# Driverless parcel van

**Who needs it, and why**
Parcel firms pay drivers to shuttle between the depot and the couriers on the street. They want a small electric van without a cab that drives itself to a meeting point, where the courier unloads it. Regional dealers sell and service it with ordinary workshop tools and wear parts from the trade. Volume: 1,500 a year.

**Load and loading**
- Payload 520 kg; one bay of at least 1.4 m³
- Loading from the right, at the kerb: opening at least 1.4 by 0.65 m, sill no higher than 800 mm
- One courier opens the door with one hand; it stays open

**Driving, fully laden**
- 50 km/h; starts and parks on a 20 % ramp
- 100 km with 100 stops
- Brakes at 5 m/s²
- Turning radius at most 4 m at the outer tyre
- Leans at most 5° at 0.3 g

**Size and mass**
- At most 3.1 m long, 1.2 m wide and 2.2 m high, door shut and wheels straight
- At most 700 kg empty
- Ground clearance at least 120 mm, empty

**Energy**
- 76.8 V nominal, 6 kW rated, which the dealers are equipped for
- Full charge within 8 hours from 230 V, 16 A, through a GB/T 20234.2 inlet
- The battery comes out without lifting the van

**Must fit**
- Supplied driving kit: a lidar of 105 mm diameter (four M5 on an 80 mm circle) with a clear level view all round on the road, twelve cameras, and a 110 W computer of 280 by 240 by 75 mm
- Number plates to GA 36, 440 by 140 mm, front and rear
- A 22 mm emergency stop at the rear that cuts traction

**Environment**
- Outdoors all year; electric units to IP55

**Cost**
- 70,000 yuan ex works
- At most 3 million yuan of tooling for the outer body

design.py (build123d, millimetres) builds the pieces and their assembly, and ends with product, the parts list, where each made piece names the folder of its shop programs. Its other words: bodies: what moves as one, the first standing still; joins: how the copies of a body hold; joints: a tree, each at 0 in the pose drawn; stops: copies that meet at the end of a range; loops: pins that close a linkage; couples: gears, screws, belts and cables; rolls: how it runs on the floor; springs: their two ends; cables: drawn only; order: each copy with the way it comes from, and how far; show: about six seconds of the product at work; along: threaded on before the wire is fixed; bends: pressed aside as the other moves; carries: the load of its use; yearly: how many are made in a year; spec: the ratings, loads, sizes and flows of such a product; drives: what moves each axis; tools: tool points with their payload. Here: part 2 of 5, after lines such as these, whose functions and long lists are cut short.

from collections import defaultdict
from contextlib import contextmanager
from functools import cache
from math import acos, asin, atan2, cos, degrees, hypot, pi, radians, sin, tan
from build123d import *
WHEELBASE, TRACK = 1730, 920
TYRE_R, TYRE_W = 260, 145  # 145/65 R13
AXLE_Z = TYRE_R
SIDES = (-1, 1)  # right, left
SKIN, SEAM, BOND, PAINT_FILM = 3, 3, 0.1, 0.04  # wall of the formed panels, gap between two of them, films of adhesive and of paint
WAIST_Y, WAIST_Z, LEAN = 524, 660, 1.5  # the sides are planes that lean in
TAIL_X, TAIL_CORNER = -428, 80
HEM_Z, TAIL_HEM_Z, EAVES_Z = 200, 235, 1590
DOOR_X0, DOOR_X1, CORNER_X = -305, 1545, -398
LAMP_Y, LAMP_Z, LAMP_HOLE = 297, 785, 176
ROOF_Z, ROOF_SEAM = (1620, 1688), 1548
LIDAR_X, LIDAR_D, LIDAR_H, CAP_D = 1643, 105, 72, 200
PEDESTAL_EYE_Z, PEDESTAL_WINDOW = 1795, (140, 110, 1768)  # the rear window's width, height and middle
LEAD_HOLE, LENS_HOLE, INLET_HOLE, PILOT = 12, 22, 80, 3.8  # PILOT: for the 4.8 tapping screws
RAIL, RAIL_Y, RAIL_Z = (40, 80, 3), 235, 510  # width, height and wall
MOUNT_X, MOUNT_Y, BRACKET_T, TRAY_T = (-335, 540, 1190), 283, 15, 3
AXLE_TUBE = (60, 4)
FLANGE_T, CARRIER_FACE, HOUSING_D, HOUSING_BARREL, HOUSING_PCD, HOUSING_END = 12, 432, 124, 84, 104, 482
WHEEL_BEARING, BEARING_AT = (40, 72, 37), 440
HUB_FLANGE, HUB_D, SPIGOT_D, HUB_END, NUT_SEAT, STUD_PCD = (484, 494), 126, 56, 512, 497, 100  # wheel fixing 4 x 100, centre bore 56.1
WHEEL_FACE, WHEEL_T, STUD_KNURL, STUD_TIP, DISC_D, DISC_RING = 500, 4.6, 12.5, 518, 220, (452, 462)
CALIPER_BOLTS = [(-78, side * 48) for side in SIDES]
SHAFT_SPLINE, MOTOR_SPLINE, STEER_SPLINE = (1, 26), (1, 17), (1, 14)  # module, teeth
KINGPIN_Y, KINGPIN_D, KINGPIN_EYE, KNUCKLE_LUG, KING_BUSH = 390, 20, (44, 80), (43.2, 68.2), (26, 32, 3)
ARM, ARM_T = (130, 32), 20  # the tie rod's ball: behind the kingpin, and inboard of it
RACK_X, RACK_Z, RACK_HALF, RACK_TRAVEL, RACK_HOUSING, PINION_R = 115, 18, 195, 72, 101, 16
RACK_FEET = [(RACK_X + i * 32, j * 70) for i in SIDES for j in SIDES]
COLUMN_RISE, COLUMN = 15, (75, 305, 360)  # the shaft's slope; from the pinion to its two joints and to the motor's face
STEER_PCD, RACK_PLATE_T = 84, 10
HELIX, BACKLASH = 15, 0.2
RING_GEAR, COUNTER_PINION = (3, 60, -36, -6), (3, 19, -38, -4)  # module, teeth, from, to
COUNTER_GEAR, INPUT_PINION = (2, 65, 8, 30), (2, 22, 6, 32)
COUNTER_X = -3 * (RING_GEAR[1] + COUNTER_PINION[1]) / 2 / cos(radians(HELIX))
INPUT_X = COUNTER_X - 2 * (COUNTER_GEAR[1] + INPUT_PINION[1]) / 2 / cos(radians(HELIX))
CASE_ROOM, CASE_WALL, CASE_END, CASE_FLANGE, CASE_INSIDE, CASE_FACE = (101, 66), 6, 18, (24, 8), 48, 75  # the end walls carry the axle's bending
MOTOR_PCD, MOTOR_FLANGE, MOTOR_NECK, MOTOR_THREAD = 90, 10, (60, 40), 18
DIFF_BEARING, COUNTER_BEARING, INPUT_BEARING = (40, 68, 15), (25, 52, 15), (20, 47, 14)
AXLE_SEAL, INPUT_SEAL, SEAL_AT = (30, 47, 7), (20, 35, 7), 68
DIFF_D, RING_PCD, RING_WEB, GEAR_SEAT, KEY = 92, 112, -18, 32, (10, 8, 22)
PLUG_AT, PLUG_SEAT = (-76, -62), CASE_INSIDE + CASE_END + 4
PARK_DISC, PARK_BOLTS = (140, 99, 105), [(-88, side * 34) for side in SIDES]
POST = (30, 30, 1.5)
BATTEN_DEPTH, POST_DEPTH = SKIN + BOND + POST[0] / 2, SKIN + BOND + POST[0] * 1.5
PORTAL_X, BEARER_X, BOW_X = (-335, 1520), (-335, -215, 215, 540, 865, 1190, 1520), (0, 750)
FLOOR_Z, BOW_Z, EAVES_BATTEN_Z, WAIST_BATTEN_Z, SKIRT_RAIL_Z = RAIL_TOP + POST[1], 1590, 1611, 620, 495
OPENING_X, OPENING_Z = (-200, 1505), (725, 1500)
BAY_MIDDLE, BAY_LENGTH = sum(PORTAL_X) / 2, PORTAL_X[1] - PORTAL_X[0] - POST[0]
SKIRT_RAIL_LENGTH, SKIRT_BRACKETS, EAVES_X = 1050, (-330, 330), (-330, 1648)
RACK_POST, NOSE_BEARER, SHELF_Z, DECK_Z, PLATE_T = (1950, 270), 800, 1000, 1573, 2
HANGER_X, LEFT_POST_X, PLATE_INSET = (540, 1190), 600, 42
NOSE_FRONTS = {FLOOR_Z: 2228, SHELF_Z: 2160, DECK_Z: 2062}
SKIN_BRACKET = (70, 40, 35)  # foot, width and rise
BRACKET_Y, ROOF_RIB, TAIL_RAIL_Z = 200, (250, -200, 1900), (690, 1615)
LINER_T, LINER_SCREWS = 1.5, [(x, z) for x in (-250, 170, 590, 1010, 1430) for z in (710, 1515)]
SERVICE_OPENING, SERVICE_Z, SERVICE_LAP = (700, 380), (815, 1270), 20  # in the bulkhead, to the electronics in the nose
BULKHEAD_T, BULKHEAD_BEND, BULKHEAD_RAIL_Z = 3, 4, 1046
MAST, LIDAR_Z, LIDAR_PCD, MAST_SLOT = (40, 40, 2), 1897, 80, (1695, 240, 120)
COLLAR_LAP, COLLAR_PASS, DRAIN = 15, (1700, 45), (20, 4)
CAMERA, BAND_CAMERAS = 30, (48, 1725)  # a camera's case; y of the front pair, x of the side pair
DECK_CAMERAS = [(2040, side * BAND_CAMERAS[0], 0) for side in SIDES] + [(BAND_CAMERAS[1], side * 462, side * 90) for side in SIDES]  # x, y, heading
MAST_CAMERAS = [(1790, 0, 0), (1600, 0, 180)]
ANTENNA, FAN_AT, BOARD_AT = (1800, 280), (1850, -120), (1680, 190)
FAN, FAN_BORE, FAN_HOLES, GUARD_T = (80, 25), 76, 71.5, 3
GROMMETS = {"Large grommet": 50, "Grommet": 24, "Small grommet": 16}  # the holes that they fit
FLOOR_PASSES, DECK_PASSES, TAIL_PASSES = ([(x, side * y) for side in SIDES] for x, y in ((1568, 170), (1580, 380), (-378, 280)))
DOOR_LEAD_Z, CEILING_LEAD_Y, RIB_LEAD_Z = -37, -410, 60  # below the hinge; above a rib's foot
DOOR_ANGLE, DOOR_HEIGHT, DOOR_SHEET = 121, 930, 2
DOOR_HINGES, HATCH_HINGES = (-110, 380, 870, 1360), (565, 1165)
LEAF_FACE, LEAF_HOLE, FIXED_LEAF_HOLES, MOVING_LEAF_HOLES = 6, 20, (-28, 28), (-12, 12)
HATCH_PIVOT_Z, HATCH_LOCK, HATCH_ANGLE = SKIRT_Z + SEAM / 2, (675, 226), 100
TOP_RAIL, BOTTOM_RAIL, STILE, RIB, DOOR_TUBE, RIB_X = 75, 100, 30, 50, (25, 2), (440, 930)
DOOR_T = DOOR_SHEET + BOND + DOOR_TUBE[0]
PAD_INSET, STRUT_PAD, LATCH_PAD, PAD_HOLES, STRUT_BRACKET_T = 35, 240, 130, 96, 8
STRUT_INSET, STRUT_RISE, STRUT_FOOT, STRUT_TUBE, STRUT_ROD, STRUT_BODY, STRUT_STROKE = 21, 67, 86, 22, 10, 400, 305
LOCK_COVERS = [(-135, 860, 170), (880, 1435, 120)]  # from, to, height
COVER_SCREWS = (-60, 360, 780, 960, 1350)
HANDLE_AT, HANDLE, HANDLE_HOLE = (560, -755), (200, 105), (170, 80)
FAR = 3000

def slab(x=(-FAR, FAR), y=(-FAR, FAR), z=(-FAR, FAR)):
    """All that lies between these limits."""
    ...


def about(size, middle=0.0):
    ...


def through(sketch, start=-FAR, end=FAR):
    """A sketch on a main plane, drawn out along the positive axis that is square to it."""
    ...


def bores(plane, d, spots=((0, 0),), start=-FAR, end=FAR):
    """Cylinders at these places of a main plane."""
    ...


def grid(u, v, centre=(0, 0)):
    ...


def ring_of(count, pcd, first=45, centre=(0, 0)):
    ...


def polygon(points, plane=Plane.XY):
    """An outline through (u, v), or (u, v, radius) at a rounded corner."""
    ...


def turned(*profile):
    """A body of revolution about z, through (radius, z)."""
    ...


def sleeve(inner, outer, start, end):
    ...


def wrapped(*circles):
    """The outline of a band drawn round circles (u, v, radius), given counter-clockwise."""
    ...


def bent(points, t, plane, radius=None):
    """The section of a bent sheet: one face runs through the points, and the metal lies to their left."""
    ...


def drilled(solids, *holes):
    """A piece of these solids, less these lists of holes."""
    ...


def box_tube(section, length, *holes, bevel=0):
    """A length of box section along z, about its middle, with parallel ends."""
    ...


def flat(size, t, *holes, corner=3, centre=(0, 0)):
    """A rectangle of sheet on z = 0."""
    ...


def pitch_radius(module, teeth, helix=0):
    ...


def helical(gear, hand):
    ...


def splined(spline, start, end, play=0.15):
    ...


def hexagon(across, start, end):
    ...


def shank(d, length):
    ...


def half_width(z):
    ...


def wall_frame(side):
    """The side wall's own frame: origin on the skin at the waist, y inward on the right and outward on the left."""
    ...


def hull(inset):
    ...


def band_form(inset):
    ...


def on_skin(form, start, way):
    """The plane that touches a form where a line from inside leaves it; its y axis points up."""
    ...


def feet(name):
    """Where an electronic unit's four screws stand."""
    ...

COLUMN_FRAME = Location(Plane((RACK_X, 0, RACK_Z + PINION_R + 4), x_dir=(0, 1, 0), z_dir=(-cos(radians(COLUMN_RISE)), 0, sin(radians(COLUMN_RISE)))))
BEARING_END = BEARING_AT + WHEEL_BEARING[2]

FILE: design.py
HOUSING_OUTSIDE = [(HOUSING_BARREL / 2 - 1, HOUSING_END), (HOUSING_BARREL / 2, HOUSING_END - 1), (HOUSING_BARREL / 2, CARRIER_FACE + FLANGE_T), (HOUSING_D / 2, CARRIER_FACE + FLANGE_T), (HOUSING_D / 2, CARRIER_FACE)]
BEARING_SEAT = WHEEL_BEARING[1] / 2 - 0.02  # P7
HOUSING_BORE = [(BEARING_SEAT + 1, HOUSING_END), (BEARING_SEAT, HOUSING_END - 1), (BEARING_SEAT, BEARING_AT), (AXLE_TUBE[0] / 2 + 0.1, BEARING_AT), (AXLE_TUBE[0] / 2 + 0.1, CARRIER_FACE)]
CIRCLIP_GROOVE = (75, BEARING_END, BEARING_END + 2.65)  # DIN 472, 72 x 2.5
HUB_INNER = [(WHEEL_BEARING[0] / 2 - 1, BEARING_AT + 1), (WHEEL_BEARING[0] / 2 + 0.01, BEARING_AT + 2), (WHEEL_BEARING[0] / 2 + 0.01, BEARING_END), (24.5, BEARING_END), (24.5, HUB_FLANGE[0]), (HUB_D / 2, HUB_FLANGE[0])]
HUB_OUTER = [(SPIGOT_D / 2 - 1, HUB_END), (SPIGOT_D / 2, HUB_END - 1), (SPIGOT_D / 2, HUB_FLANGE[1]), (HUB_D / 2, HUB_FLANGE[1])]
HUB_RECESS, CAP_GROOVE = [(22, HUB_END), (22, NUT_SEAT)], (45.2, HUB_END - 8, HUB_END - 4)


def make_bearing_housing():
    return drilled(turned(*HOUSING_OUTSIDE, *HOUSING_BORE[::-1]), bores(Plane.XY, CIRCLIP_GROOVE[0], start=CIRCLIP_GROOVE[1], end=CIRCLIP_GROOVE[2]), bores(Plane.XY, 10, ring_of(4, HOUSING_PCD)))


def make_circlip():
    return drilled(sleeve(62.2, CIRCLIP_GROOVE[0], 0, 2.5), [slab(about(9.6), (-FAR, 0))])


def make_hub():
    body = turned((0, BEARING_AT + 1), *HUB_INNER, *HUB_OUTER[::-1], *HUB_RECESS, (0, NUT_SEAT))
    return drilled(body, [splined(SHAFT_SPLINE, BEARING_AT, HUB_END, -0.15)], bores(Plane.XY, STUD_KNURL, ring_of(4, STUD_PCD, 0)), bores(Plane.XY, CAP_GROOVE[0], start=CAP_GROOVE[1], end=CAP_GROOVE[2]))


def make_wheel_stud():
    back, front = HUB_FLANGE
    return turned((0, back - 4), (7.5, back - 4), (7.5, back), (STUD_KNURL / 2 + 0.03, back), (STUD_KNURL / 2 + 0.03, front - 1), (6, front), (6, STUD_TIP - 0.6), (5.4, STUD_TIP), (0, STUD_TIP))


HUB_WASHER = (30, 48, BEARING_AT - 6, BEARING_AT)


def make_hub_washer():
    return sleeve(*HUB_WASHER)


SPLINE_TIP, SPLINE_NECK = SHAFT_SPLINE[1] / 2 + 1, SHAFT_SPLINE[1] / 2 - 1.3
SHAFT_THREAD = [(SPLINE_NECK, NUT_SEAT - 7), (6.5, NUT_SEAT - 7), (6.5, NUT_SEAT - 1), (8, NUT_SEAT - 1), (8, NUT_SEAT + 19), (6.5, NUT_SEAT + 20.5)]
WASHER_SEAT = [(17, HUB_WASHER[2]), (HUB_WASHER[0] / 2 + 0.025, HUB_WASHER[2]), (HUB_WASHER[0] / 2 + 0.025, BEARING_AT - 1), (SPLINE_NECK, BEARING_AT - 1)]
STUB_PROFILE = [(17, BEARING_AT - 13), *WASHER_SEAT, *SHAFT_THREAD]
HALF_SHAFT_SPLINES = [(10, 38), (BEARING_AT + 12, NUT_SEAT - 7)]
HALF_SHAFT_PROFILE = [(SPLINE_NECK, 10), (SPLINE_NECK, 51), (14, 51), (AXLE_SEAL[0] / 2, 54), (AXLE_SEAL[0] / 2, 82), (17, 86), *WASHER_SEAT, *SHAFT_THREAD]


def solid_shaft(profile):
    return turned((0, profile[0][1]), *profile, (0, profile[-1][1]))


def make_stub_shaft():  # clamps a front hub's bearing
    return drilled([solid_shaft(STUB_PROFILE), splined(SHAFT_SPLINE, *HALF_SHAFT_SPLINES[1])])


def make_half_shaft():
    return drilled([solid_shaft(HALF_SHAFT_PROFILE), *(splined(SHAFT_SPLINE, *span) for span in HALF_SHAFT_SPLINES)])


def make_hub_nut():  # DIN 6923 M16
    return drilled([*hexagon(24, 0, 16), turned((0, 0), (17.25, 0), (17.25, 2.4), (12, 4.7), (0, 4.7))], bores(Plane.XY, 16))


def make_hub_cap():
    """Its bead snaps into the hub's groove."""
    r, (_, low, high) = HUB_RECESS[0][0] - 0.05, CAP_GROOVE
    bead = [(r - 0.5, low + 0.5), (r + 0.5, high - 0.6), (r, high - 0.1)]
    return turned(*bead, (r, HUB_END), (25, HUB_END), (25, HUB_END + 5), (20, HUB_END + 10), (0, HUB_END + 10), (0, HUB_END + 8.5), (20.5, HUB_END + 4.5), (20.5, low + 0.5))


def make_brake_disc():
    z0, z1 = DISC_RING
    body = turned((SPIGOT_D / 2 + 0.1, HUB_FLANGE[1]), (65, HUB_FLANGE[1]), (65, z0), (DISC_D / 2, z0), (DISC_D / 2, z1), (71, z1), (71, WHEEL_FACE), (SPIGOT_D / 2 + 0.1, WHEEL_FACE))
    return drilled(body, bores(Plane.XY, 13, ring_of(4, STUD_PCD, 0)))


def make_caliper():
    z0, z1 = DISC_RING
    with BuildPart() as caliper:
        add(sleeve(152, 264, z0 - 14, z1 + 18) & slab((-FAR, 0), about(96)))
        add(bores(Plane.XY, 46, [(-98, 0)], z0 - 46, z0 - 13))  # the piston's housing
        add(bores(Plane.XY, 24, CALIPER_BOLTS, CARRIER_FACE, z0 - 4))
        add(bores(Plane.XY, DISC_D + 6, start=z0 - 0.4, end=z1 + 0.4) + bores(Plane.XY, 10, CALIPER_BOLTS, end=z0 - 4), mode=Mode.SUBTRACT)
        add(slab((-FAR, -118), about(40), (z0 - 6, z1 + 8)), mode=Mode.SUBTRACT)  # the window over the pads
    return caliper.part


def make_wheel():
    """Steel wheel 13 x 4.5 J, offset 40."""
    middle, seat, well = TRACK / 2, 165, 146
    half_rim = [(well, 22), (seat - 1, 32), (seat, 57), (seat + 13, 57), (seat + 17, 63), (seat + 17, 69), (seat + 14, 69), (seat + 12, 61), (seat - 3, 60), (seat - 4, 34), (well - 3, 24)]
    rim = [(r, middle + z) for r, z in half_rim] + [(r, middle - z) for r, z in half_rim[::-1]]
    face = [(SPIGOT_D / 2 + 0.05, 0), (72, 0), (84, 17), (100, 19), (134, 1), (well - 6, -20)]
    dish = [(r, WHEEL_FACE + z) for r, z in face] + [(well - 2, WHEEL_FACE - 20)] + [(r + 2 * (r > 130) - 2 * (60 < r < 90), WHEEL_FACE + z + WHEEL_T) for r, z in face[-2::-1]]
    return drilled([turned(*rim), turned(*dish)], bores(Plane.XY, 13, ring_of(4, STUD_PCD, 0)), bores(Plane.XY, 24, ring_of(12, 238, 0), WHEEL_FACE - 5))


def make_tyre():
    half, middle, seat = TYRE_W / 2, TRACK / 2, 165
    grooves = [p for z in (14, 38) for p in ((TYRE_R, z - 3), (TYRE_R - 6, z - 2), (TYRE_R - 6, z + 2), (TYRE_R, z + 3))]
    outside = [*grooves, (TYRE_R - 1, half - 6, 16), (215, half + 0.5, 60), (seat + 19, 62), (seat + 13.1, 56.9), (seat + 0.1, 56.9)]
    inside = [(seat + 0.1, 45), (seat + 20, 50), (212, half - 8), (TYRE_R - 15, half - 18)]
    half_section = outside + inside
    with BuildPart() as tyre:
        add(turned(*[(r, middle + z, *rest) for r, z, *rest in half_section], *[(r, middle - z, *rest) for r, z, *rest in half_section[::-1]]))
        notches = [slab((TYRE_R - 7, FAR), about(5), (middle + side * 45, middle + side * 80)) for side in SIDES]
        add([Rot(0, 0, 10 * k) * notch for k in range(36) for notch in notches], mode=Mode.SUBTRACT)
    return tyre.part


# ================================================================ Front axle and steering

def carrier_outline():
    """The plate behind a bearing housing, with the caliper's two ears."""
    with BuildSketch() as outline:
        add([wrapped((0, 0, HOUSING_D / 2), (*bolt, 13)) for bolt in CALIPER_BOLTS])
        fillet(vertices().filter_by(lambda v: abs(v.Y) < 0.1 and v.X < 0), 6)
    return outline.sketch


def carrier_holes(start=CARRIER_FACE - FLANGE_T):
    return bores(Plane.XY, 11, ring_of(4, HOUSING_PCD) + CALIPER_BOLTS, start)


def make_front_beam():
    d, wall = AXLE_TUBE
    return drilled(sleeve(d - 2 * wall, d, *about(2 * KINGPIN_Y - 20)), bores(Plane.XZ, KINGPIN_EYE[0], [(0, side * KINGPIN_Y) for side in SIDES]))


KINGPIN_EYE_BORE = [(KINGPIN_D / 2 + 0.8, KINGPIN_EYE[1] / 2), (KINGPIN_D / 2, KINGPIN_EYE[1] / 2 - 0.8), (KINGPIN_D / 2, -KINGPIN_EYE[1] / 2)]


def make_kingpin_eye():
    d, length = KINGPIN_EYE
    return drilled(turned(*KINGPIN_EYE_BORE, (d / 2, -length / 2), (d / 2, length / 2)), bores(Plane.YZ, 8, start=0))


KINGPIN_PROFILE = [(KINGPIN_D / 2 - 1, -KNUCKLE_LUG[1]), (KINGPIN_D / 2 - 0.015, 1 - KNUCKLE_LUG[1]), (KINGPIN_D / 2 - 0.015, -5), (KINGPIN_D / 2 - 2, -5), (KINGPIN_D / 2 - 2, 5),
                   (KINGPIN_D / 2 - 0.015, 5), (KINGPIN_D / 2 - 0.015, KNUCKLE_LUG[1] - 1), (KINGPIN_D / 2 - 1, KNUCKLE_LUG[1])]  # the set screw bears in the groove


def make_kingpin():
    return drilled(solid_shaft(KINGPIN_PROFILE))


def make_king_bush():
    d, flange, t = KING_BUSH
    return turned((KINGPIN_D / 2 + 0.02, -t), (flange / 2, -t), (flange / 2, 0), (d / 2 + 0.02, 0), (d / 2 + 0.02, 25 - t), (KINGPIN_D / 2 + 0.02, 25 - t))


BALL_AT = (ARM[0], KINGPIN_Y - ARM[1])


def knuckle_casting(stock=0.0):
    """The same for both sides: it is turned over."""
    back, r, (inner, outer) = CARRIER_FACE - FLANGE_T, KINGPIN_EYE[0] / 2, KNUCKLE_LUG
    with BuildSketch(Plane.XZ) as lug:
        with Locations((0, KINGPIN_Y)):
            Circle(r)
            Rectangle(2 * r, back + 1 - KINGPIN_Y, align=(Align.CENTER, Align.MIN))
    with BuildPart() as casting:
        add(through(carrier_outline(), back, CARRIER_FACE + stock))
        add(slab((-r, r), (-outer, outer), (back, CARRIER_FACE + stock)))
        add(through(lug.sketch, inner - stock, outer) + through(lug.sketch, -outer, stock - inner))
        add(through(Plane.XZ * wrapped((58, back, 11), (*BALL_AT, 14)), *about(ARM_T)))
        add(bores(Plane.XY, 52, start=back), mode=Mode.SUBTRACT)
        fillet(edges().filter_by_position(Axis.Z, back - 0.01, back + 0.01).filter_by(lambda edge: edge.is_interior), 1.5)
    return casting.part


def make_knuckle():
    return drilled(knuckle_casting(), carrier_holes(), bores(Plane.XZ, KING_BUSH[0], [(0, KINGPIN_Y)]), bores(Plane.XZ, 12, [BALL_AT]))


def make_rack_plate():
    x0, x1 = AXLE_TUBE[0] / 2, RACK_X + 45
    return flat((x1 - x0, 170), RACK_PLATE_T, bores(Plane.XY, 10, RACK_FEET), centre=((x0 + x1) / 2, 0), corner=5)


RACK_BASE, RACK_FOOT_TOP = RACK_Z - 20, RACK_Z - 10


def make_rack_housing():
    with BuildPart() as housing:
        add(bores(Plane.XZ, 40, [(RACK_X, RACK_Z)], -RACK_HOUSING, RACK_HOUSING))
        add([slab(about(88, RACK_X), about(24, side * 70), (RACK_BASE, RACK_FOOT_TOP)) for side in SIDES])
        add(COLUMN_FRAME * turned((0, -32), (25, -32), (25, 28), (17, 40), (0, 40)))
        add(bores(Plane.XZ, 22.2, [(RACK_X, RACK_Z)]) + bores(Plane.XY, 11, RACK_FEET), mode=Mode.SUBTRACT)
        add(COLUMN_FRAME * turned((0, -26), (8.9, -26), (8.9, 20), (14.1, 20), (14.1, 30), (8.1, 30), (8.1, 50), (0, 50)), mode=Mode.SUBTRACT)
    return housing.part


def make_rack():
    """Along z, with a ball socket at each end; the sockets meet the housing at full lock."""
    shoulder = RACK_HOUSING + RACK_TRAVEL
    end = [(11, shoulder), (16, shoulder), (16, RACK_HALF + 5), (12, RACK_HALF + 7), (0, RACK_HALF + 7)]
    with BuildPart() as rack:
        add(turned(*end, *[(r, -z) for r, z in end[::-1]]))
        with Locations([(0, 0, side * RACK_HALF) for side in SIDES]):
            Sphere(12.05, mode=Mode.SUBTRACT)
    return rack.part


def steering_spline(start, end, play=0.15):
    """A tooth lies under the yoke's set screw, which only keeps the yoke from sliding."""
    return Rot(0, 0, 90) * splined(STEER_SPLINE, start, end, play)


def make_pinion():
    neck = COLUMN[0] - 36
    return drilled([turned((0, -25), (8.8, -25), (8.8, 20.1), (14, 20.1), (14, 29.9), (8, 29.9), (8, neck), (0, neck)), steering_spline(neck, COLUMN[0] - 18)])


TIE_ROD = hypot(BALL_AT[0] - RACK_X, BALL_AT[1] - RACK_HALF)


def make_tie_rod():
    with BuildPart() as rod:
        Sphere(12)
        add(turned((0, 0), (6, 0), (6, 20), (7, 24), (7, TIE_ROD - 75), (6, TIE_ROD - 74), (6, TIE_ROD - 31), (0, TIE_ROD - 31)))
    return rod.part


def make_rod_end():
    with BuildPart() as body:
        add(bores(Plane.XZ, 30, start=-6, end=6))
        add([turned((0, -50), (8.75, -50), (8.75, -24), (6, -12), (0, -12)), *hexagon(19, -50, -43.5)])
        add(bores(Plane.XY, 12, start=-50, end=-28), mode=Mode.SUBTRACT)
        Sphere(11.15, mode=Mode.SUBTRACT)
    return body.part


def make_rod_end_ball():
    with BuildPart() as ball:
        Sphere(11.12)
        add(slab(y=(-8, 8)), mode=Mode.INTERSECT)
        add(bores(Plane.XZ, 12), mode=Mode.SUBTRACT)
    return ball.part


def fork():
    """A universal joint's fork about the origin: ears on x, the hub toward -z."""
    with BuildSketch(Plane.YZ) as ear:
        Circle(8)
        Rectangle(16, 20, align=(Align.CENTER, Align.MAX))
    ears = through(ear.sketch, 13, 19) + through(ear.sketch, -19, -13)
    return drilled([*ears, slab((-19, 19), (-8, 8), (-22, -16)), *bores(Plane.XY, 26, start=-34, end=-16)], bores(Plane.YZ, 8.1))


def make_yoke():
    return drilled(fork(), [steering_spline(-40, -10, -0.15)], bores(Plane.XZ, 6, [(0, -27)], start=0))


def make_cross():
    return drilled([slab(about(12), about(12), about(10)), *(b for plane in (Plane.YZ, Plane.XZ) for d, half in ((8, 19), (10, 12.9)) for b in bores(plane, d, start=-half, end=half))])


def make_slip_tube():
    return drilled([fork(), *bores(Plane.XY, 24, start=-150, end=-33)], hexagon(16.1, -150, -50))


def make_slip_shaft():
    return drilled([fork(), *hexagon(16, -150, -33)])


def make_steering_motor():
    """In the column's frame: worm gear case, motor and controller."""
    face = COLUMN[2]
    with BuildPart() as unit:
        add(turned((0, face), (52, face), (52, face + 44), (36, face + 58), (0, face + 58)))
        add(bores(Plane.YZ, 40, [(58, face + 28)], -45, 45) + bores(Plane.YZ, 76, [(58, face + 42)], 56, 200) + bores(Plane.YZ, 44, [(58, face + 28)], 40, 60))
        add(slab((90, 190), (-10, 24), (face + 12, face + 72)))
        add(bores(Plane.XY, 8, ring_of(4, STEER_PCD), end=face + 16), mode=Mode.SUBTRACT)
        add(bores(Plane.XY, 16.1, end=face + 20) + bores(Plane.XY, 70.2, start=face + 19.9, end=face + 36.1), mode=Mode.SUBTRACT)
    return unit.part


def make_steering_output():
    neck, face = COLUMN[1] + 36, COLUMN[2]
    return drilled([turned((0, neck), (8, neck), (8, face + 20), (35, face + 20), (35, face + 36), (0, face + 36)), steering_spline(COLUMN[1] + 18, neck)])


# ================================================================ Rear axle

def make_axle_tube():
    d, wall = AXLE_TUBE
    return sleeve(d - 2 * wall, d, CASE_FACE, CARRIER_FACE + 3)


def make_inner_flange():
    return drilled(sleeve(AXLE_TUBE[0] + 0.3, HOUSING_D, CASE_FACE, CASE_FACE + FLANGE_T), bores(Plane.XY, 10, ring_of(4, HOUSING_PCD)))


def make_outer_flange():
    return drilled(through(carrier_outline(), CARRIER_FACE - FLANGE_T, CARRIER_FACE), carrier_holes(), bores(Plane.XY, AXLE_TUBE[0] + 0.3))


def case_outline(grow):
    return wrapped((0, 0, CASE_ROOM[0] + grow), (INPUT_X, 0, CASE_ROOM[1] + grow))


CASE_BOLTS = [(x + (r + 16) * cos(radians(a)), (r + 16) * sin(radians(a))) for x, r, angles in ((0, CASE_ROOM[0], (35, 98)), (INPUT_X, CASE_ROOM[1], (102, 152))) for a in angles]
CASE_TAPPED = [(x, -y) for x, y in CASE_BOLTS]
CASE_DOWELS = [(CASE_ROOM[0] + 16, 0), (INPUT_X - CASE_ROOM[1] - 16, 0)]
CASE_SEATS = [(0, DIFF_BEARING, AXLE_SEAL), (COUNTER_X, COUNTER_BEARING, None), (INPUT_X, INPUT_BEARING, INPUT_SEAL)]
TUBE_SCREWS, MOTOR_SCREWS = ring_of(4, HOUSING_PCD), ring_of(4, MOTOR_PCD, centre=(INPUT_X, 0))
CASE_DRAFT = 3


def drafted(x, y, d, start, end, *corner):
    """A boss or a core pin, d across at its far end."""
    return Pos(x, y) * turned((0, start), (d / 2 + (end - start) * tan(radians(CASE_DRAFT)), start), (d / 2, end, *corner), (0, end))


def case_room(start):
    taper = tan(radians(CASE_DRAFT))
    with BuildPart() as room:
        add(Solid.make_loft([Pos(0, 0, z) * case_outline((CASE_INSIDE * 0.7 - z) * taper).wire() for z in (start, CASE_INSIDE)], ruled=True))
        fillet(edges().group_by(Axis.Z)[-1], 4)
    return room.part


def case_pad(x, d, pcd):
    """A bearing's boss with a lobe for each screw of the tube or the motor."""
    with BuildSketch(Plane.XY.offset(CASE_INSIDE + CASE_END - 1)) as outline:
        with Locations((x, 0)):
            Circle(d / 2)
        with Locations(ring_of(4, pcd, centre=(x, 0))):
            Circle(12.5)
        fillet(vertices().filter_by(lambda v: abs(hypot(v.X - x, v.Y) - d / 2) < 0.01), 8)
    return outline.sketch


def case_outside(stock=0.0):
    taper, top, (reach, thick) = tan(radians(CASE_DRAFT)), CASE_INSIDE + CASE_END, CASE_FLANGE
    at_level = lambda z: edges().filter_by_position(Axis.Z, z - 0.01, z + 0.01)
    with BuildPart() as outside:
        add(Solid.make_loft([Pos(0, 0, z) * case_outline(CASE_WALL + 2 - z * taper).wire() for z in (0, top)], ruled=True))
        fillet(at_level(top), 6)
        add(Solid.make_loft([Pos(0, 0, z) * case_outline(reach - z * taper).wire() for z in (-stock, thick)], ruled=True))
        fillet(faces().filter_by(Plane.XY).sort_by(Axis.Z)[1].inner_wires()[0].edges(), 2)
        for pad in (case_pad(0, 86, HOUSING_PCD), case_pad(INPUT_X, 70, MOTOR_PCD)):
            extrude(pad, CASE_FACE + stock - top + 1, taper=CASE_DRAFT)
        add([drafted(COUNTER_X, 0, 66, top - 1, CASE_FACE - 5), drafted(*PLUG_AT, 24 - 2 * stock * taper, top - 1, PLUG_SEAT + stock)])
        fillet([edge for root in faces().filter_by(Plane.XY).sort_by(Axis.Z)[2].inner_wires() for edge in root.edges()], 2)
    return outside.part


def make_gear_case():
    """One half. The other is the same, turned over: plain holes meet tapped ones, the lower plug is the drain, and the upper one the filler and breather."""
    tapped_to = CASE_FACE - MOTOR_THREAD
    blind = turned((0, tapped_to - 5), (4.25, tapped_to - 3.5), (4.25, tapped_to), (5, tapped_to), (5, CASE_FACE), (0, CASE_FACE))
    with BuildPart() as case:
        add(case_outside())
        add(case_room(-2), mode=Mode.SUBTRACT)
        for x, (_, outside, width), seal in CASE_SEATS:
            add(bores(Plane.XY, outside, [(x, 0)], 0, CASE_INSIDE + width), mode=Mode.SUBTRACT)
            add(bores(Plane.XY, seal[1], [(x, 0)], 0) if seal else bores(Plane.XY, outside - 12, [(x, 0)], 0, CASE_INSIDE + width + 1), mode=Mode.SUBTRACT)
        add(bores(Plane.XY, 9, CASE_BOLTS) + bores(Plane.XY, 8, CASE_TAPPED + CASE_DOWELS) + bores(Plane.XY, 11, TUBE_SCREWS) + bores(Plane.XY, 12, [PLUG_AT]), mode=Mode.SUBTRACT)
        add([Pos(spot) * blind for spot in MOTOR_SCREWS], mode=Mode.SUBTRACT)
    return case.part


def make_case_dowel():  # ISO 2338, m6
    return turned((0, 0), (3.2, 0), (4.005, 0.8), (4.005, 15.2), (3.2, 16), (0, 16))


def make_case_plug():  # DIN 908 M12 x 1.5
    return drilled(turned(*shank(12, 12), (8.5, 0), (8.5, 3), (0, 3)), hexagon(6, -4, 3))


def make_breather_plug():
    return drilled([turned(*shank(12, 12), (5, 0), (5, 9), (7, 9), (7, 14, 2), (0, 14)), *hexagon(17, 0, 6)], bores(Plane.XY, 3, end=8), bores(Plane.YZ, 2, [(0, 7.5)]))


RING_RECESS = 2 * pitch_radius(*RING_GEAR[:2], HELIX) - 36


def make_ring_gear():
    return drilled(helical(RING_GEAR, 1), bores(Plane.XY, DIFF_D), bores(Plane.XY, round(RING_RECESS), end=RING_WEB), bores(Plane.XY, 9, ring_of(6, RING_PCD, 0)))


COUNTER_END = CASE_INSIDE + COUNTER_BEARING[2]
COUNTER_HALF = [(COUNTER_BEARING[0] / 2 - 1, COUNTER_END), (COUNTER_BEARING[0] / 2 + 0.005, COUNTER_END - 1), (COUNTER_BEARING[0] / 2 + 0.005, CASE_INSIDE), (GEAR_SEAT / 2 - 1, CASE_INSIDE)]
COUNTER_PROFILE = [*((r, -z) for r, z in COUNTER_HALF), (GEAR_SEAT / 2 - 1, COUNTER_PINION[2]), (20, COUNTER_PINION[2]), (20, COUNTER_GEAR[2]), (GEAR_SEAT / 2 + 0.03, COUNTER_GEAR[2]),
                   (GEAR_SEAT / 2 + 0.03, COUNTER_GEAR[3] + 3), (GEAR_SEAT / 2 - 1, COUNTER_GEAR[3] + 6), *COUNTER_HALF[::-1]]
KEY_Z, KEY_FLOOR, KEYWAY_TOP = sum(COUNTER_GEAR[2:]) / 2 + 1, GEAR_SEAT / 2 - 5, GEAR_SEAT / 2 + 3.3  # DIN 6885


def make_key():
    with BuildSketch(Plane.YZ) as outline:
        with Locations((0, KEY_Z)):
            SlotOverall(KEY[2], KEY[0], rotation=90)
    return drilled(through(outline.sketch, KEY_FLOOR, KEY_FLOOR + KEY[1]))


def make_counter_shaft():
    return drilled([solid_shaft(COUNTER_PROFILE), helical(COUNTER_PINION, -1)], make_key())


def make_counter_gear():
    return drilled(helical(COUNTER_GEAR, -1), bores(Plane.XY, GEAR_SEAT), [slab((0, KEYWAY_TOP), about(KEY[0] + 0.05))])


INPUT_SPLINE, INPUT_NECK = (87, 107), MOTOR_SPLINE[1] / 2 - 1.3
INPUT_HALF = [(13.5, CASE_INSIDE), (INPUT_BEARING[0] / 2 + 0.005, CASE_INSIDE), (INPUT_BEARING[0] / 2 + 0.005, CASE_FACE - 1), (MOTOR_SPLINE[1] / 2 + 1, CASE_FACE + 1), (INPUT_NECK, CASE_FACE + 1), (INPUT_NECK, INPUT_SPLINE[1])]
INPUT_PROFILE = [(r, -z) for r, z in INPUT_HALF[::-1]] + INPUT_HALF


def make_input_shaft():
    ends = [splined(MOTOR_SPLINE, *sorted(side * z for z in INPUT_SPLINE)) for side in SIDES]
    return drilled([solid_shaft(INPUT_PROFILE), helical(INPUT_PINION, 1), *ends])


def make_differential():
    """The carrier, with its flange for the ring gear and its two trunnions."""
    r, face, end = DIFF_D / 2 - 0.02, RING_GEAR[3], CASE_INSIDE + DIFF_BEARING[2]
    half = [(r, 26), (36, 42), (24, 42), (24, CASE_INSIDE), (DIFF_BEARING[0] / 2 + 0.005, CASE_INSIDE), (DIFF_BEARING[0] / 2 + 0.005, end), (15.2, end), (15.2, 38.1), (30.1, 38.1), (30.1, 9.9), (15, 9.9)]
    body = turned((r, face), (RING_PCD / 2 + 9, face), (RING_PCD / 2 + 9, face + 11), (r, face + 11), *half, *[(u, -z) for u, z in half[::-1]])
    return drilled(body, bores(Plane.XY, 8, ring_of(6, RING_PCD, 0)))


def make_side_gear():
    return drilled(turned((0, 10), (20, 10), (30, 18), (30, 38), (0, 38)), [splined(SHAFT_SPLINE, 0, 40, -0.15)])


MOTOR_BODY = CASE_FACE + MOTOR_FLANGE + MOTOR_NECK[1]
MOTOR_END = MOTOR_BODY + 215


def make_motor_stator():
    """Its flange is bolted on from outside, so that the gear case stays shut when the motor is changed."""
    neck = [(58, CASE_FACE), (58, CASE_FACE + MOTOR_FLANGE), (MOTOR_NECK[0] / 2, CASE_FACE + MOTOR_FLANGE), (MOTOR_NECK[0] / 2, MOTOR_BODY), (58, MOTOR_BODY)]
    with BuildPart() as motor:
        add(turned((0, CASE_FACE), *neck, (78, MOTOR_BODY + 16), (78, MOTOR_BODY + 30), (71, MOTOR_BODY + 30), (71, MOTOR_END - 34), (78, MOTOR_END - 34), (78, MOTOR_END - 16), (45, MOTOR_END), (0, MOTOR_END)))
        add([Rot(0, 0, 15 * k) * slab((70, 80), about(4), (MOTOR_BODY + 29, MOTOR_END - 33)) for k in range(24)])  # cooling fins
        add(slab(about(70), (-104, -68), (MOTOR_BODY + 36, MOTOR_BODY + 116)))  # terminal box
        add(turned((0, CASE_FACE), (15.1, CASE_FACE), (15.1, MOTOR_BODY + 44.9), (43.5, MOTOR_BODY + 44.9), (43.5, MOTOR_END - 44.9), (12.6, MOTOR_END - 44.9), (12.6, MOTOR_END - 14), (0, MOTOR_END - 14)), mode=Mode.SUBTRACT)
        add(bores(Plane.XY, 11, ring_of(4, MOTOR_PCD), end=CASE_FACE + MOTOR_FLANGE), mode=Mode.SUBTRACT)
    return motor.part


def make_motor_rotor():
    body = turned((0, CASE_FACE + 8), (15, CASE_FACE + 8), (15, MOTOR_BODY + 45), (43, MOTOR_BODY + 45), (43, MOTOR_END - 45), (12.5, MOTOR_END - 45), (12.5, MOTOR_END - 16), (0, MOTOR_END - 16))
    return drilled(body, [splined(MOTOR_SPLINE, CASE_FACE, INPUT_SPLINE[1] + 2, -0.15)])


def make_park_bracket():
    outline = wrapped((0, 0, MOTOR_PCD / 2 + 12), (*PARK_BOLTS[1], 13), (*PARK_BOLTS[0], 13))
    return drilled(through(outline, CASE_FACE, CASE_FACE + FLANGE_T), bores(Plane.XY, 64), bores(Plane.XY, 11, ring_of(4, MOTOR_PCD) + PARK_BOLTS))


PARK_SCREW_Z = INPUT_SPLINE[1] - 15


def make_park_disc():
    d, start, end = PARK_DISC
    body = turned((0, INPUT_SPLINE[0]), (17, INPUT_SPLINE[0]), (17, start), (d / 2, start), (d / 2, end), (17, end), (17, INPUT_SPLINE[1]), (0, INPUT_SPLINE[1]))
    return drilled(body, [splined(MOTOR_SPLINE, CASE_FACE, FAR, -0.15)], bores(Plane.YZ, 6, [(0, PARK_SCREW_Z + 1)], start=0))


def make_park_caliper():
    d, start, end = PARK_DISC
    face = CASE_FACE + FLANGE_T
    body = [slab((-102, -52), about(92), (face, end + 16)), *bores(Plane.XY, 52, [(-74, 0)], end + 15, end + 85)]
    return drilled(body, bores(Plane.XY, d + 4, start=start - 0.4, end=end + 0.4), bores(Plane.XY, 10, PARK_BOLTS, end=face + 18))


# ================================================================ Body frame

def on_wall(side, x, depth, z):
    """A place in a side wall, square to it."""
    return wall_frame(side) * Pos(x, -side * depth, (z - WAIST_Z) / cos(radians(LEAN)))


BOW_UNDER, BEARER_LENGTH = BOW_Z - POST[1] / 2, 984
SILL_RAIL_Z, HEADER_RAIL_Z = OPENING_Z[0] - POST[1] / 2, OPENING_Z[1] + POST[1] / 2
BATTEN_X, REAR_BATTEN_Z = (DOOR_X0 - SEAM, OPENING_X[1] - 1), (WAIST_Z, EAVES_Z)
PORTAL_HALF, HANGER_Z = 466, (SKIRT_RAIL_Z + POST[1] / 2, WAIST_BATTEN_Z - POST[1] / 2)
ON_SLANT = 1 / cos(radians(LEAN))


def make_bearer():
    """Its bolts bear on the lower wall, and go in through the upper one."""
    spots = [(0, side * MOUNT_Y) for side in SIDES]
    return box_tube(POST, BEARER_LENGTH, bores(Plane.XZ, 18, spots, start=0), bores(Plane.XZ, 11, spots, end=0))


def make_nose_bearer():
    return box_tube(POST, NOSE_BEARER)


def make_post():
    return box_tube(POST, (BOW_UNDER - FLOOR_Z) * ON_SLANT, bevel=LEAN)


def make_portal_bow():
    return box_tube(POST, 2 * PORTAL_HALF)


def make_bulkhead_rail():
    """Backs the bulkhead between its two openings."""
    return box_tube(POST, 2 * (half_width(BULKHEAD_RAIL_Z + POST[1] / 2) - LINER_DEPTH))


def make_roof_bow():
    return box_tube(POST, 2 * (PORTAL_HALF - POST[0] + 2 * BOND))


def make_long_rail():
    return box_tube(POST, BAY_LENGTH)


def make_wall_post():
    return box_tube(POST, (HEADER_RAIL_Z - SILL_RAIL_Z) * ON_SLANT - POST[1])


def make_batten():
    return box_tube(POST, BATTEN_X[1] - BATTEN_X[0])


def make_rear_batten():
    return box_tube(POST, REAR_BATTEN_Z[1] - REAR_BATTEN_Z[0])


def make_eaves_batten():
    return box_tube(POST, EAVES_X[1] - EAVES_X[0])


def make_hanger():
    return box_tube(POST, HANGER_Z[1] - HANGER_Z[0])


def make_rack_post():
    return box_tube(POST, DECK_Z - FLOOR_Z - PLATE_T)


def make_liner_rail():
    return box_tube(POST, BAY_LENGTH, bores(Plane.YZ, PILOT, {(0, x - BAY_MIDDLE) for x, _ in LINER_SCREWS}, end=0))


def make_hinge_batten():
    spots = [(LEAF_HOLE - LEAF_FACE - BATTEN_DEPTH, x + dx - sum(EAVES_X) / 2) for x in DOOR_HINGES for dx in FIXED_LEAF_HOLES]
    return box_tube(POST, EAVES_X[1] - EAVES_X[0], bores(Plane.XZ, PILOT, spots, end=0))


def make_skirt_rail():
    """Takes the skirt's brackets from below on the right, and the hatch's hinges from outside on the left."""
    hinges = [(HATCH_PIVOT_Z + LEAF_HOLE - SKIRT_RAIL_Z, x + dx - WHEELBASE / 2) for x in HATCH_HINGES for dx in FIXED_LEAF_HOLES]
    return box_tube(POST, SKIRT_RAIL_LENGTH, bores(Plane.YZ, PILOT, hinges, start=0), bores(Plane.XZ, PILOT, [(7, x) for x in SKIRT_BRACKETS], end=0))


def make_skirt_bracket():
    return drilled(through(bent([(30, 0), (0, 0), (0, -38)], 2, Plane.YZ), -60, 60), bores(Plane.XY, 5.5, [(0, BATTEN_DEPTH + 7 - SKIN - BOND)]))


def make_hatch_stiffener():
    return flat((SKIRT_RAIL_LENGTH, 25), 4, bores(Plane.XY, PILOT, [(x + dx - WHEELBASE / 2, 0) for x in HATCH_HINGES for dx in MOVING_LEAF_HOLES]))


def make_tail_rail():
    rear, front = TAIL_X + SKIN + BOND, PORTAL_X[0] - POST[0] / 2
    section = bent([(front, -60), (front, 0), (rear, 0), (rear, -60)], 2, Plane.XZ)
    half = [(rear - 1, 410), (rear + 10, 410), (front - 10, 478), (front + 1, 478)]
    return drilled(through(section)[0] & through(polygon(half + [(x, -y) for x, y in half[::-1]]))[0], bores(Plane.XY, GROMMETS["Grommet"], TAIL_PASSES))


def make_roof_rib():
    height = ROOF_Z[1] - SKIN - BOND - BOW_Z - POST[1] / 2
    return drilled(through(bent([(25, height), (0, height), (0, PLATE_T), (-25, PLATE_T)], PLATE_T, Plane.YZ), *ROOF_RIB[1:]))


def nose_plate(z, rear, half, *holes):
    """A plate across the nose, with two holes for the harness."""
    front = NOSE_FRONTS[z]
    side = [(rear, half), (front - 190, half, 30), (front - 90, 330, 60), (front - 30, 120, 60)]
    return drilled(through(polygon(side + [(x, -y, *r) for x, y, *r in side[::-1]]), 0, PLATE_T), bores(Plane.XY, GROMMETS["Large grommet"], FLOOR_PASSES if z == FLOOR_Z else DECK_PASSES), *holes)


def make_nose_floor():
    return nose_plate(FLOOR_Z, FLOOR_ENDS[1] + 4, 458, bores(Plane.XY, PILOT, feet("Brake booster") + feet("Speaker") + feet("Body controller")))


def flanged_plate(z, *holes):
    """Its rear edge is bent up, and welded to the front portal."""
    rear, half = PORTAL_X[1] + POST[0] / 2, half_width(z) - PLATE_INSET
    return drilled([nose_plate(z, rear + 8, half, *holes), *through(bent([(rear, 30), (rear, 0), (rear + 8, 0)], PLATE_T, Plane.XZ), -half, half)])


def make_shelf():
    posts = [slab(about(POST[0] + 0.3, RACK_POST[0]), about(POST[0] + 0.3, side * RACK_POST[1])) for side in SIDES]
    return flanged_plate(SHELF_Z, posts, bores(Plane.XY, PILOT, feet("Computer") + feet("Modem")), bores(Plane.XY, FAN_BORE, [FAN_AT]), bores(Plane.XY, 4.5, grid(FAN_HOLES, FAN_HOLES, FAN_AT)))


def make_sensor_deck():
    ears = [slab(about(60, x), (0, y * 1.035), (0, PLATE_T)) for x, y, heading in DECK_CAMERAS if heading] + [slab((1900, DECK_CAMERAS[0][0] + 16), about(140), (0, PLATE_T))]
    return drilled([flanged_plate(DECK_Z), *ears], bores(Plane.XY, 5.5, [c[:2] for c in DECK_CAMERAS] + [ANTENNA]), bores(Plane.XY, GROMMETS["Grommet"], [(LIDAR_X, 0)]))


def behind_skin(z, side=1):
    """The inside of the nose's carrier or of the roof band, where a bracket on the plate at z meets it."""
    form = band_form(SKIN) if z == DECK_Z else hull(2 * SKIN + BOND)
    return on_skin(form, (WHEELBASE, side * BRACKET_Y, z + PLATE_T + SKIN_BRACKET[2] / 2), (1, 0, 0))


def skin_bracket(z):
    """Its foot lies on a plate; its face rises from x = 0, and is bonded behind a panel."""
    foot, width, rise = SKIN_BRACKET
    return drilled(through(bent([(-foot, 0), (0, 0), (-rise * tan(asin(behind_skin(z).z_dir.Z)), rise)], 2, Plane.XZ), *about(width)))


def make_floor_bracket():
    return skin_bracket(FLOOR_Z)


def make_shelf_bracket():
    return skin_bracket(SHELF_Z)


def make_band_bracket():
    return skin_bracket(DECK_Z)


def make_lamp_bracket():
    """Stands on the nose floor; a headlamp's ring lies on its face at x = 0."""
    height = LAMP_Z - FLOOR_Z - PLATE_T
    section = bent([(-60, 0), (0, 0), (0, height + 45)], 3, Plane.XZ)
    return drilled(through(section, -60, 60), bores(Plane.YZ, 5.5, ring_of(3, LAMP_PCD, 30, (0, height))), bores(Plane.YZ, 24, [(0, height)]))


def make_jamb_plate():
    return flat((24, STRUT_FOOT + 36), 10, bores(Plane.XY, 8, [(0, side * STRUT_FOOT / 2) for side in SIDES]))


MAST_FOOT, MAST_PLATE_T = DECK_Z + PLATE_T, 4

CAMERA_SHELF_Z = PEDESTAL_EYE_Z - CAMERA / 2 - 3


def make_mast():
    return box_tube(MAST, LIDAR_Z - MAST_PLATE_T - MAST_FOOT)


STAY_X = (PORTAL_X[1] + POST[0] / 2 + PLATE_T, LIDAR_X - MAST[0] / 2)


def make_mast_stay():
    """Ties the mast's foot to the front portal, so that the lidar doesn't nod on the deck's sheet."""
    return box_tube(POST, STAY_X[1] - STAY_X[0])


def make_mast_collar():
    """Two of these shut the roof's slot round the mast."""
    middle, length, width = MAST_SLOT
    plate = polygon([(middle - length / 2 - COLLAR_LAP, 0.1), (middle + length / 2 + COLLAR_LAP, 0.1), *((middle + end * (length / 2 + COLLAR_LAP), width / 2 + COLLAR_LAP, 40) for end in (1, -1))])
    return drilled(through(plate, 0, DOOR_SHEET), [slab(about(MAST[0] + 0.6, LIDAR_X), about(MAST[1] + 0.6))], bores(Plane.XY, GROMMETS["Small grommet"], [COLLAR_PASS]))


def make_lidar_seat():
    return drilled(sleeve(24, LIDAR_D - 5, 0, MAST_PLATE_T), bores(Plane.XY, 5.5, ring_of(4, LIDAR_PCD)))


def make_camera_shelf():
    x0, x1 = MAST_CAMERAS[1][0] - 12, MAST_CAMERAS[0][0] + 14
    return flat((x1 - x0, 56), 3, [slab(about(MAST[0] + 0.3, LIDAR_X), about(MAST[1] + 0.3))], bores(Plane.XY, 5.5, [c[:2] for c in MAST_CAMERAS]), centre=((x0 + x1) / 2, 0), corner=12)


# ================================================================ Cargo bay

LINER_DEPTH = POST_DEPTH + POST[0] / 2 + BOND
BAY_ENDS = (PORTAL_X[0] + POST[0] / 2 - 2, OPENING_X[1] + BULKHEAD_T)
FLOOR_ENDS, FLOOR_T, CEILING_Z = (PORTAL_X[0] - 10, PORTAL_X[1]), 3, BOW_UNDER - BOND - LINER_T
LINER_FOOT = FLOOR_Z + FLOOR_T + 2


def make_floor():
    return flat((FLOOR_ENDS[1] - FLOOR_ENDS[0], 918), FLOOR_T)


def make_left_liner():
    return flat((BAY_LENGTH - 2, CEILING_Z - 3 - LINER_FOOT), LINER_T, bores(Plane.XY, 5.5, [(x - BAY_MIDDLE, z - (CEILING_Z - 3 + LINER_FOOT) / 2) for x, z in LINER_SCREWS]))


def make_right_liner():
    return flat((BAY_LENGTH - 2, OPENING_Z[0] - 3 - LINER_FOOT), LINER_T)


def make_ceiling():
    return flat((BAY_ENDS[1] - BAY_ENDS[0], 868), LINER_T, bores(Plane.XY, GROMMETS["Small grommet"], [(x - sum(BAY_ENDS) / 2, CEILING_LEAD_Y) for x in RIB_X]))


def end_wall(t, *holes, radius=None):
    """Its flanges are bonded to the floor and the ceiling."""
    z0, z1 = FLOOR_Z + FLOOR_T + BOND / 2, CEILING_Z - BOND / 2
    section = bent([(22, z1), (0, z1), (0, z0), (22, z0)], t, Plane.XZ, radius)
    low, high = (half_width(z) - LINER_DEPTH - LINER_T - 1.5 for z in (z0 + 10, z1))
    half = [(low, z0 - 1), (low, z0 + 10), (high, z1 - 10), (high, z1 + 1)]
    return drilled(through(section)[0] & through(polygon(half + [(-y, z) for y, z in half[::-1]], Plane.YZ))[0], *holes)


def make_end_liner():
    return end_wall(LINER_T)


SERVICE_SCREWS = [(k * (SERVICE_OPENING[0] + SERVICE_LAP) / 2, side * (SERVICE_OPENING[1] + SERVICE_LAP) / 2) for k in (-1, 0, 1) for side in SIDES]


def make_bulkhead():
    with BuildSketch(Plane.YZ) as openings:
        with Locations([(0, z) for z in SERVICE_Z]):
            RectangleRounded(*SERVICE_OPENING, 30)
    return end_wall(BULKHEAD_T, through(openings.sketch), bores(Plane.YZ, PILOT, [(y, z + dz) for z in SERVICE_Z for y, dz in SERVICE_SCREWS]), radius=BULKHEAD_BEND)


def make_service_cover():
    return flat([size + 2 * SERVICE_LAP for size in SERVICE_OPENING], LINER_T, bores(Plane.XY, 5.5, SERVICE_SCREWS), corner=8)


def make_left_wall():
    return flat((DOOR_X1 - DOOR_X0, EAVES_Z - WAIST_Z), DOOR_SHEET)


SURROUND_DEPTH, SURROUND_T, SURROUND_TOP = DOOR_T + 4, 2, 1592  # the face that the door's seals and buffers meet
SILL_TOP = OPENING_Z[0] + BOND + SURROUND_T


def make_sill():
    """In the right wall's frame: a ledge under the door, the face that it shuts on, and the tread."""
    top, inner = SILL_TOP - WAIST_Z, SURROUND_DEPTH
    section = bent([(LINER_DEPTH + LINER_T + 1, top), (inner, top), (inner, -3), (SKIN + 1, -3)], SURROUND_T, Plane.YZ)
    ends = [slab((x, side * FAR), z=(top - 7, FAR)) for x, side in zip((OPENING_X[0] + 1, OPENING_X[1] - 1), SIDES)]
    return drilled(through(section, DOOR_X0, DOOR_X1), ends)


JAMB_HEIGHT, JAMB_Z = SURROUND_TOP - SILL_TOP, (SURROUND_TOP + SILL_TOP) / 2


def make_front_jamb():
    """In a wall's frame, about its middle height: the face that the door shuts on, and the flange that carries the nose."""
    x, inner, outer = DOOR_X1 + SEAM, SURROUND_DEPTH, SKIN + BOND
    section = bent([(OPENING_X[1], inner), (x, inner), (x, outer), (x + 40, outer)], SURROUND_T, Plane.XY)
    return drilled(through(section, *about(JAMB_HEIGHT - 8)))


def make_rear_jamb():
    return flat((OPENING_X[0] - DOOR_X0, JAMB_HEIGHT - 8), SURROUND_T)


HEADER_Z = (SURROUND_TOP - 4 + OPENING_Z[1]) / 2
HEADER_LEADS = [(x - sum(OPENING_X) / 2, EAVES_BATTEN_Z - POST[1] / 2 - LEAF_FACE + DOOR_LEAD_Z - HEADER_Z) for x in RIB_X]


def make_header():
    return flat((OPENING_X[1] - OPENING_X[0] - 1, 2 * (HEADER_Z - OPENING_Z[1])), SURROUND_T, bores(Plane.XY, GROMMETS["Small grommet"], HEADER_LEADS))


def grommet(name):
    """For 2 mm sheet that lies on z = 0."""
    r = GROMMETS[name] / 2
    return turned((r - 2.5, -2), (r + 0.8, -2), (r + 0.8, 0), (r, 0), (r, 2), (r + 3, 2), (r + 3, 4), (r - 2.5, 4))


def seal_strip(length):
    """A strip of cellular EPDM along z, which the door squeezes by a third; its foot lies on y = 0."""
    return drilled(through(polygon([(-7, 0), (7, 0), (7, 6, 2), (-7, 6, 2)]), *about(length)))


SEAL_X, SEAL_Z = (DOOR_X0 + 18, DOOR_X1 - 18), (SILL_TOP + 6, 1530)


def make_side_seal():
    return seal_strip(SEAL_Z[1] - SEAL_Z[0] - 8)


def make_top_seal():
    return seal_strip(SEAL_X[1] - SEAL_X[0] + 14)


def make_arch_liner():
    top, half = FLOOR_Z - BOND - AXLE_Z, [(335, -45), (335, 149), (165, FLOOR_Z - BOND - AXLE_Z)]
    section = bent(half + [(-x, z) for x, z in half[::-1]], LINER_T, Plane.XZ, 6)
    outline = [(RAIL_Y + 72, -50), (455, -50), (455, 160), (485, 310), (485, top + 1), (RAIL_Y + 72, top + 1)]
    return drilled(through(section)[0] & through(polygon(outline, Plane.YZ))[0])


# ================================================================ Door

DOOR_MIDDLE, OPENING_MIDDLE, OPENING_HALF = (DOOR_X0 + DOOR_X1) / 2, sum(OPENING_X) / 2, (OPENING_X[1] - OPENING_X[0]) / 2
DOOR_INSIDE = DOOR_X1 - DOOR_X0 - 4 * DOOR_SHEET
FRAME_DEPTH = DOOR_T - DOOR_TUBE[0] / 2
RIBS_Z = (BOTTOM_RAIL + DOOR_SHEET + BOND - DOOR_HEIGHT, -LEAF_FACE - TOP_RAIL)
STRUT_Z, LATCH_Z = RIBS_Z[1] - STRUT_PAD / 2, RIBS_Z[0] + LATCH_PAD / 2
COVER_SCREW_Z = RIBS_Z[0] - 8


def make_door_skin():
    t, bottom = DOOR_SHEET, -DOOR_HEIGHT
    with BuildPart() as skin:
        add(through(bent([(DOOR_X0, DOOR_T), (DOOR_X0, 0), (DOOR_X1, 0), (DOOR_X1, DOOR_T)], t, Plane.XY), bottom + 2 * t + 1, -LEAF_FACE))
        add(through(bent([(0, bottom + 20), (0, bottom), (DOOR_T, bottom)], t, Plane.YZ), DOOR_X0 + 2 * t + 1, DOOR_X1 - 2 * t - 1))
        with BuildSketch(Plane.XZ), Locations(HANDLE_AT):
            RectangleRounded(*HANDLE_HOLE, 8)
        extrude(amount=5, both=True, mode=Mode.SUBTRACT)
    return skin.part


def make_door_top_rail():
    spots = [(LEAF_HOLE - LEAF_FACE - FRAME_DEPTH, x + dx - DOOR_MIDDLE) for x in DOOR_HINGES for dx in MOVING_LEAF_HOLES]
    ribs = [x - DOOR_MIDDLE for x in RIB_X]  # the leads of the latches enter here, and go down inside the ribs
    leads = bores(Plane.YZ, GROMMETS["Small grommet"], [(DOOR_LEAD_Z + LEAF_FACE + TOP_RAIL / 2, x) for x in ribs], start=0) + bores(Plane.XZ, LEAD_HOLE, [(0, x) for x in ribs], end=0)
    return box_tube((DOOR_TUBE[0], TOP_RAIL, DOOR_TUBE[1]), DOOR_INSIDE, bores(Plane.XZ, PILOT, spots, start=0), leads)


def make_door_bottom_rail():
    spots = [(COVER_SCREW_Z - RIBS_Z[0] + BOTTOM_RAIL / 2, x - DOOR_MIDDLE) for x in COVER_SCREWS]
    return box_tube((DOOR_TUBE[0], BOTTOM_RAIL, DOOR_TUBE[1]), DOOR_INSIDE, bores(Plane.YZ, PILOT, spots, start=0))


def door_pad(length):
    return box_tube((RIB, *DOOR_TUBE), length, bores(Plane.XZ, PILOT, [(0, z) for z in about(PAD_HOLES)], start=0))


def make_strut_pad():
    return door_pad(STRUT_PAD)


def make_latch_pad():
    return door_pad(LATCH_PAD)


def make_door_stile():
    return box_tube((STILE, *DOOR_TUBE), RIBS_Z[1] - RIBS_Z[0])


def make_door_rib():
    length = RIBS_Z[1] - RIBS_Z[0]
    return box_tube((RIB, *DOOR_TUBE), length, bores(Plane.XZ, GROMMETS["Small grommet"], [(0, RIB_LEAD_Z - length / 2)], start=0))


def lock_cover(x0, x1, height):
    """Covers the leads of the handle's switch and of the latches."""
    foot, y0, y1 = RIBS_Z[0] + 4, DOOR_T, DOOR_T + 22
    section = bent([(y0, foot + height + 18), (y0, foot + height), (y1, foot + height - 6), (y1, foot + 6), (y0, foot), (y0, foot - 22)], LINER_T, Plane.YZ)
    return drilled(through(section, x0, x1), bores(Plane.XZ, 5.5, [(x, COVER_SCREW_Z) for x in COVER_SCREWS if x0 < x < x1]))


def make_long_cover():
    return lock_cover(*LOCK_COVERS[0])


def make_short_cover():
    return lock_cover(*LOCK_COVERS[1])
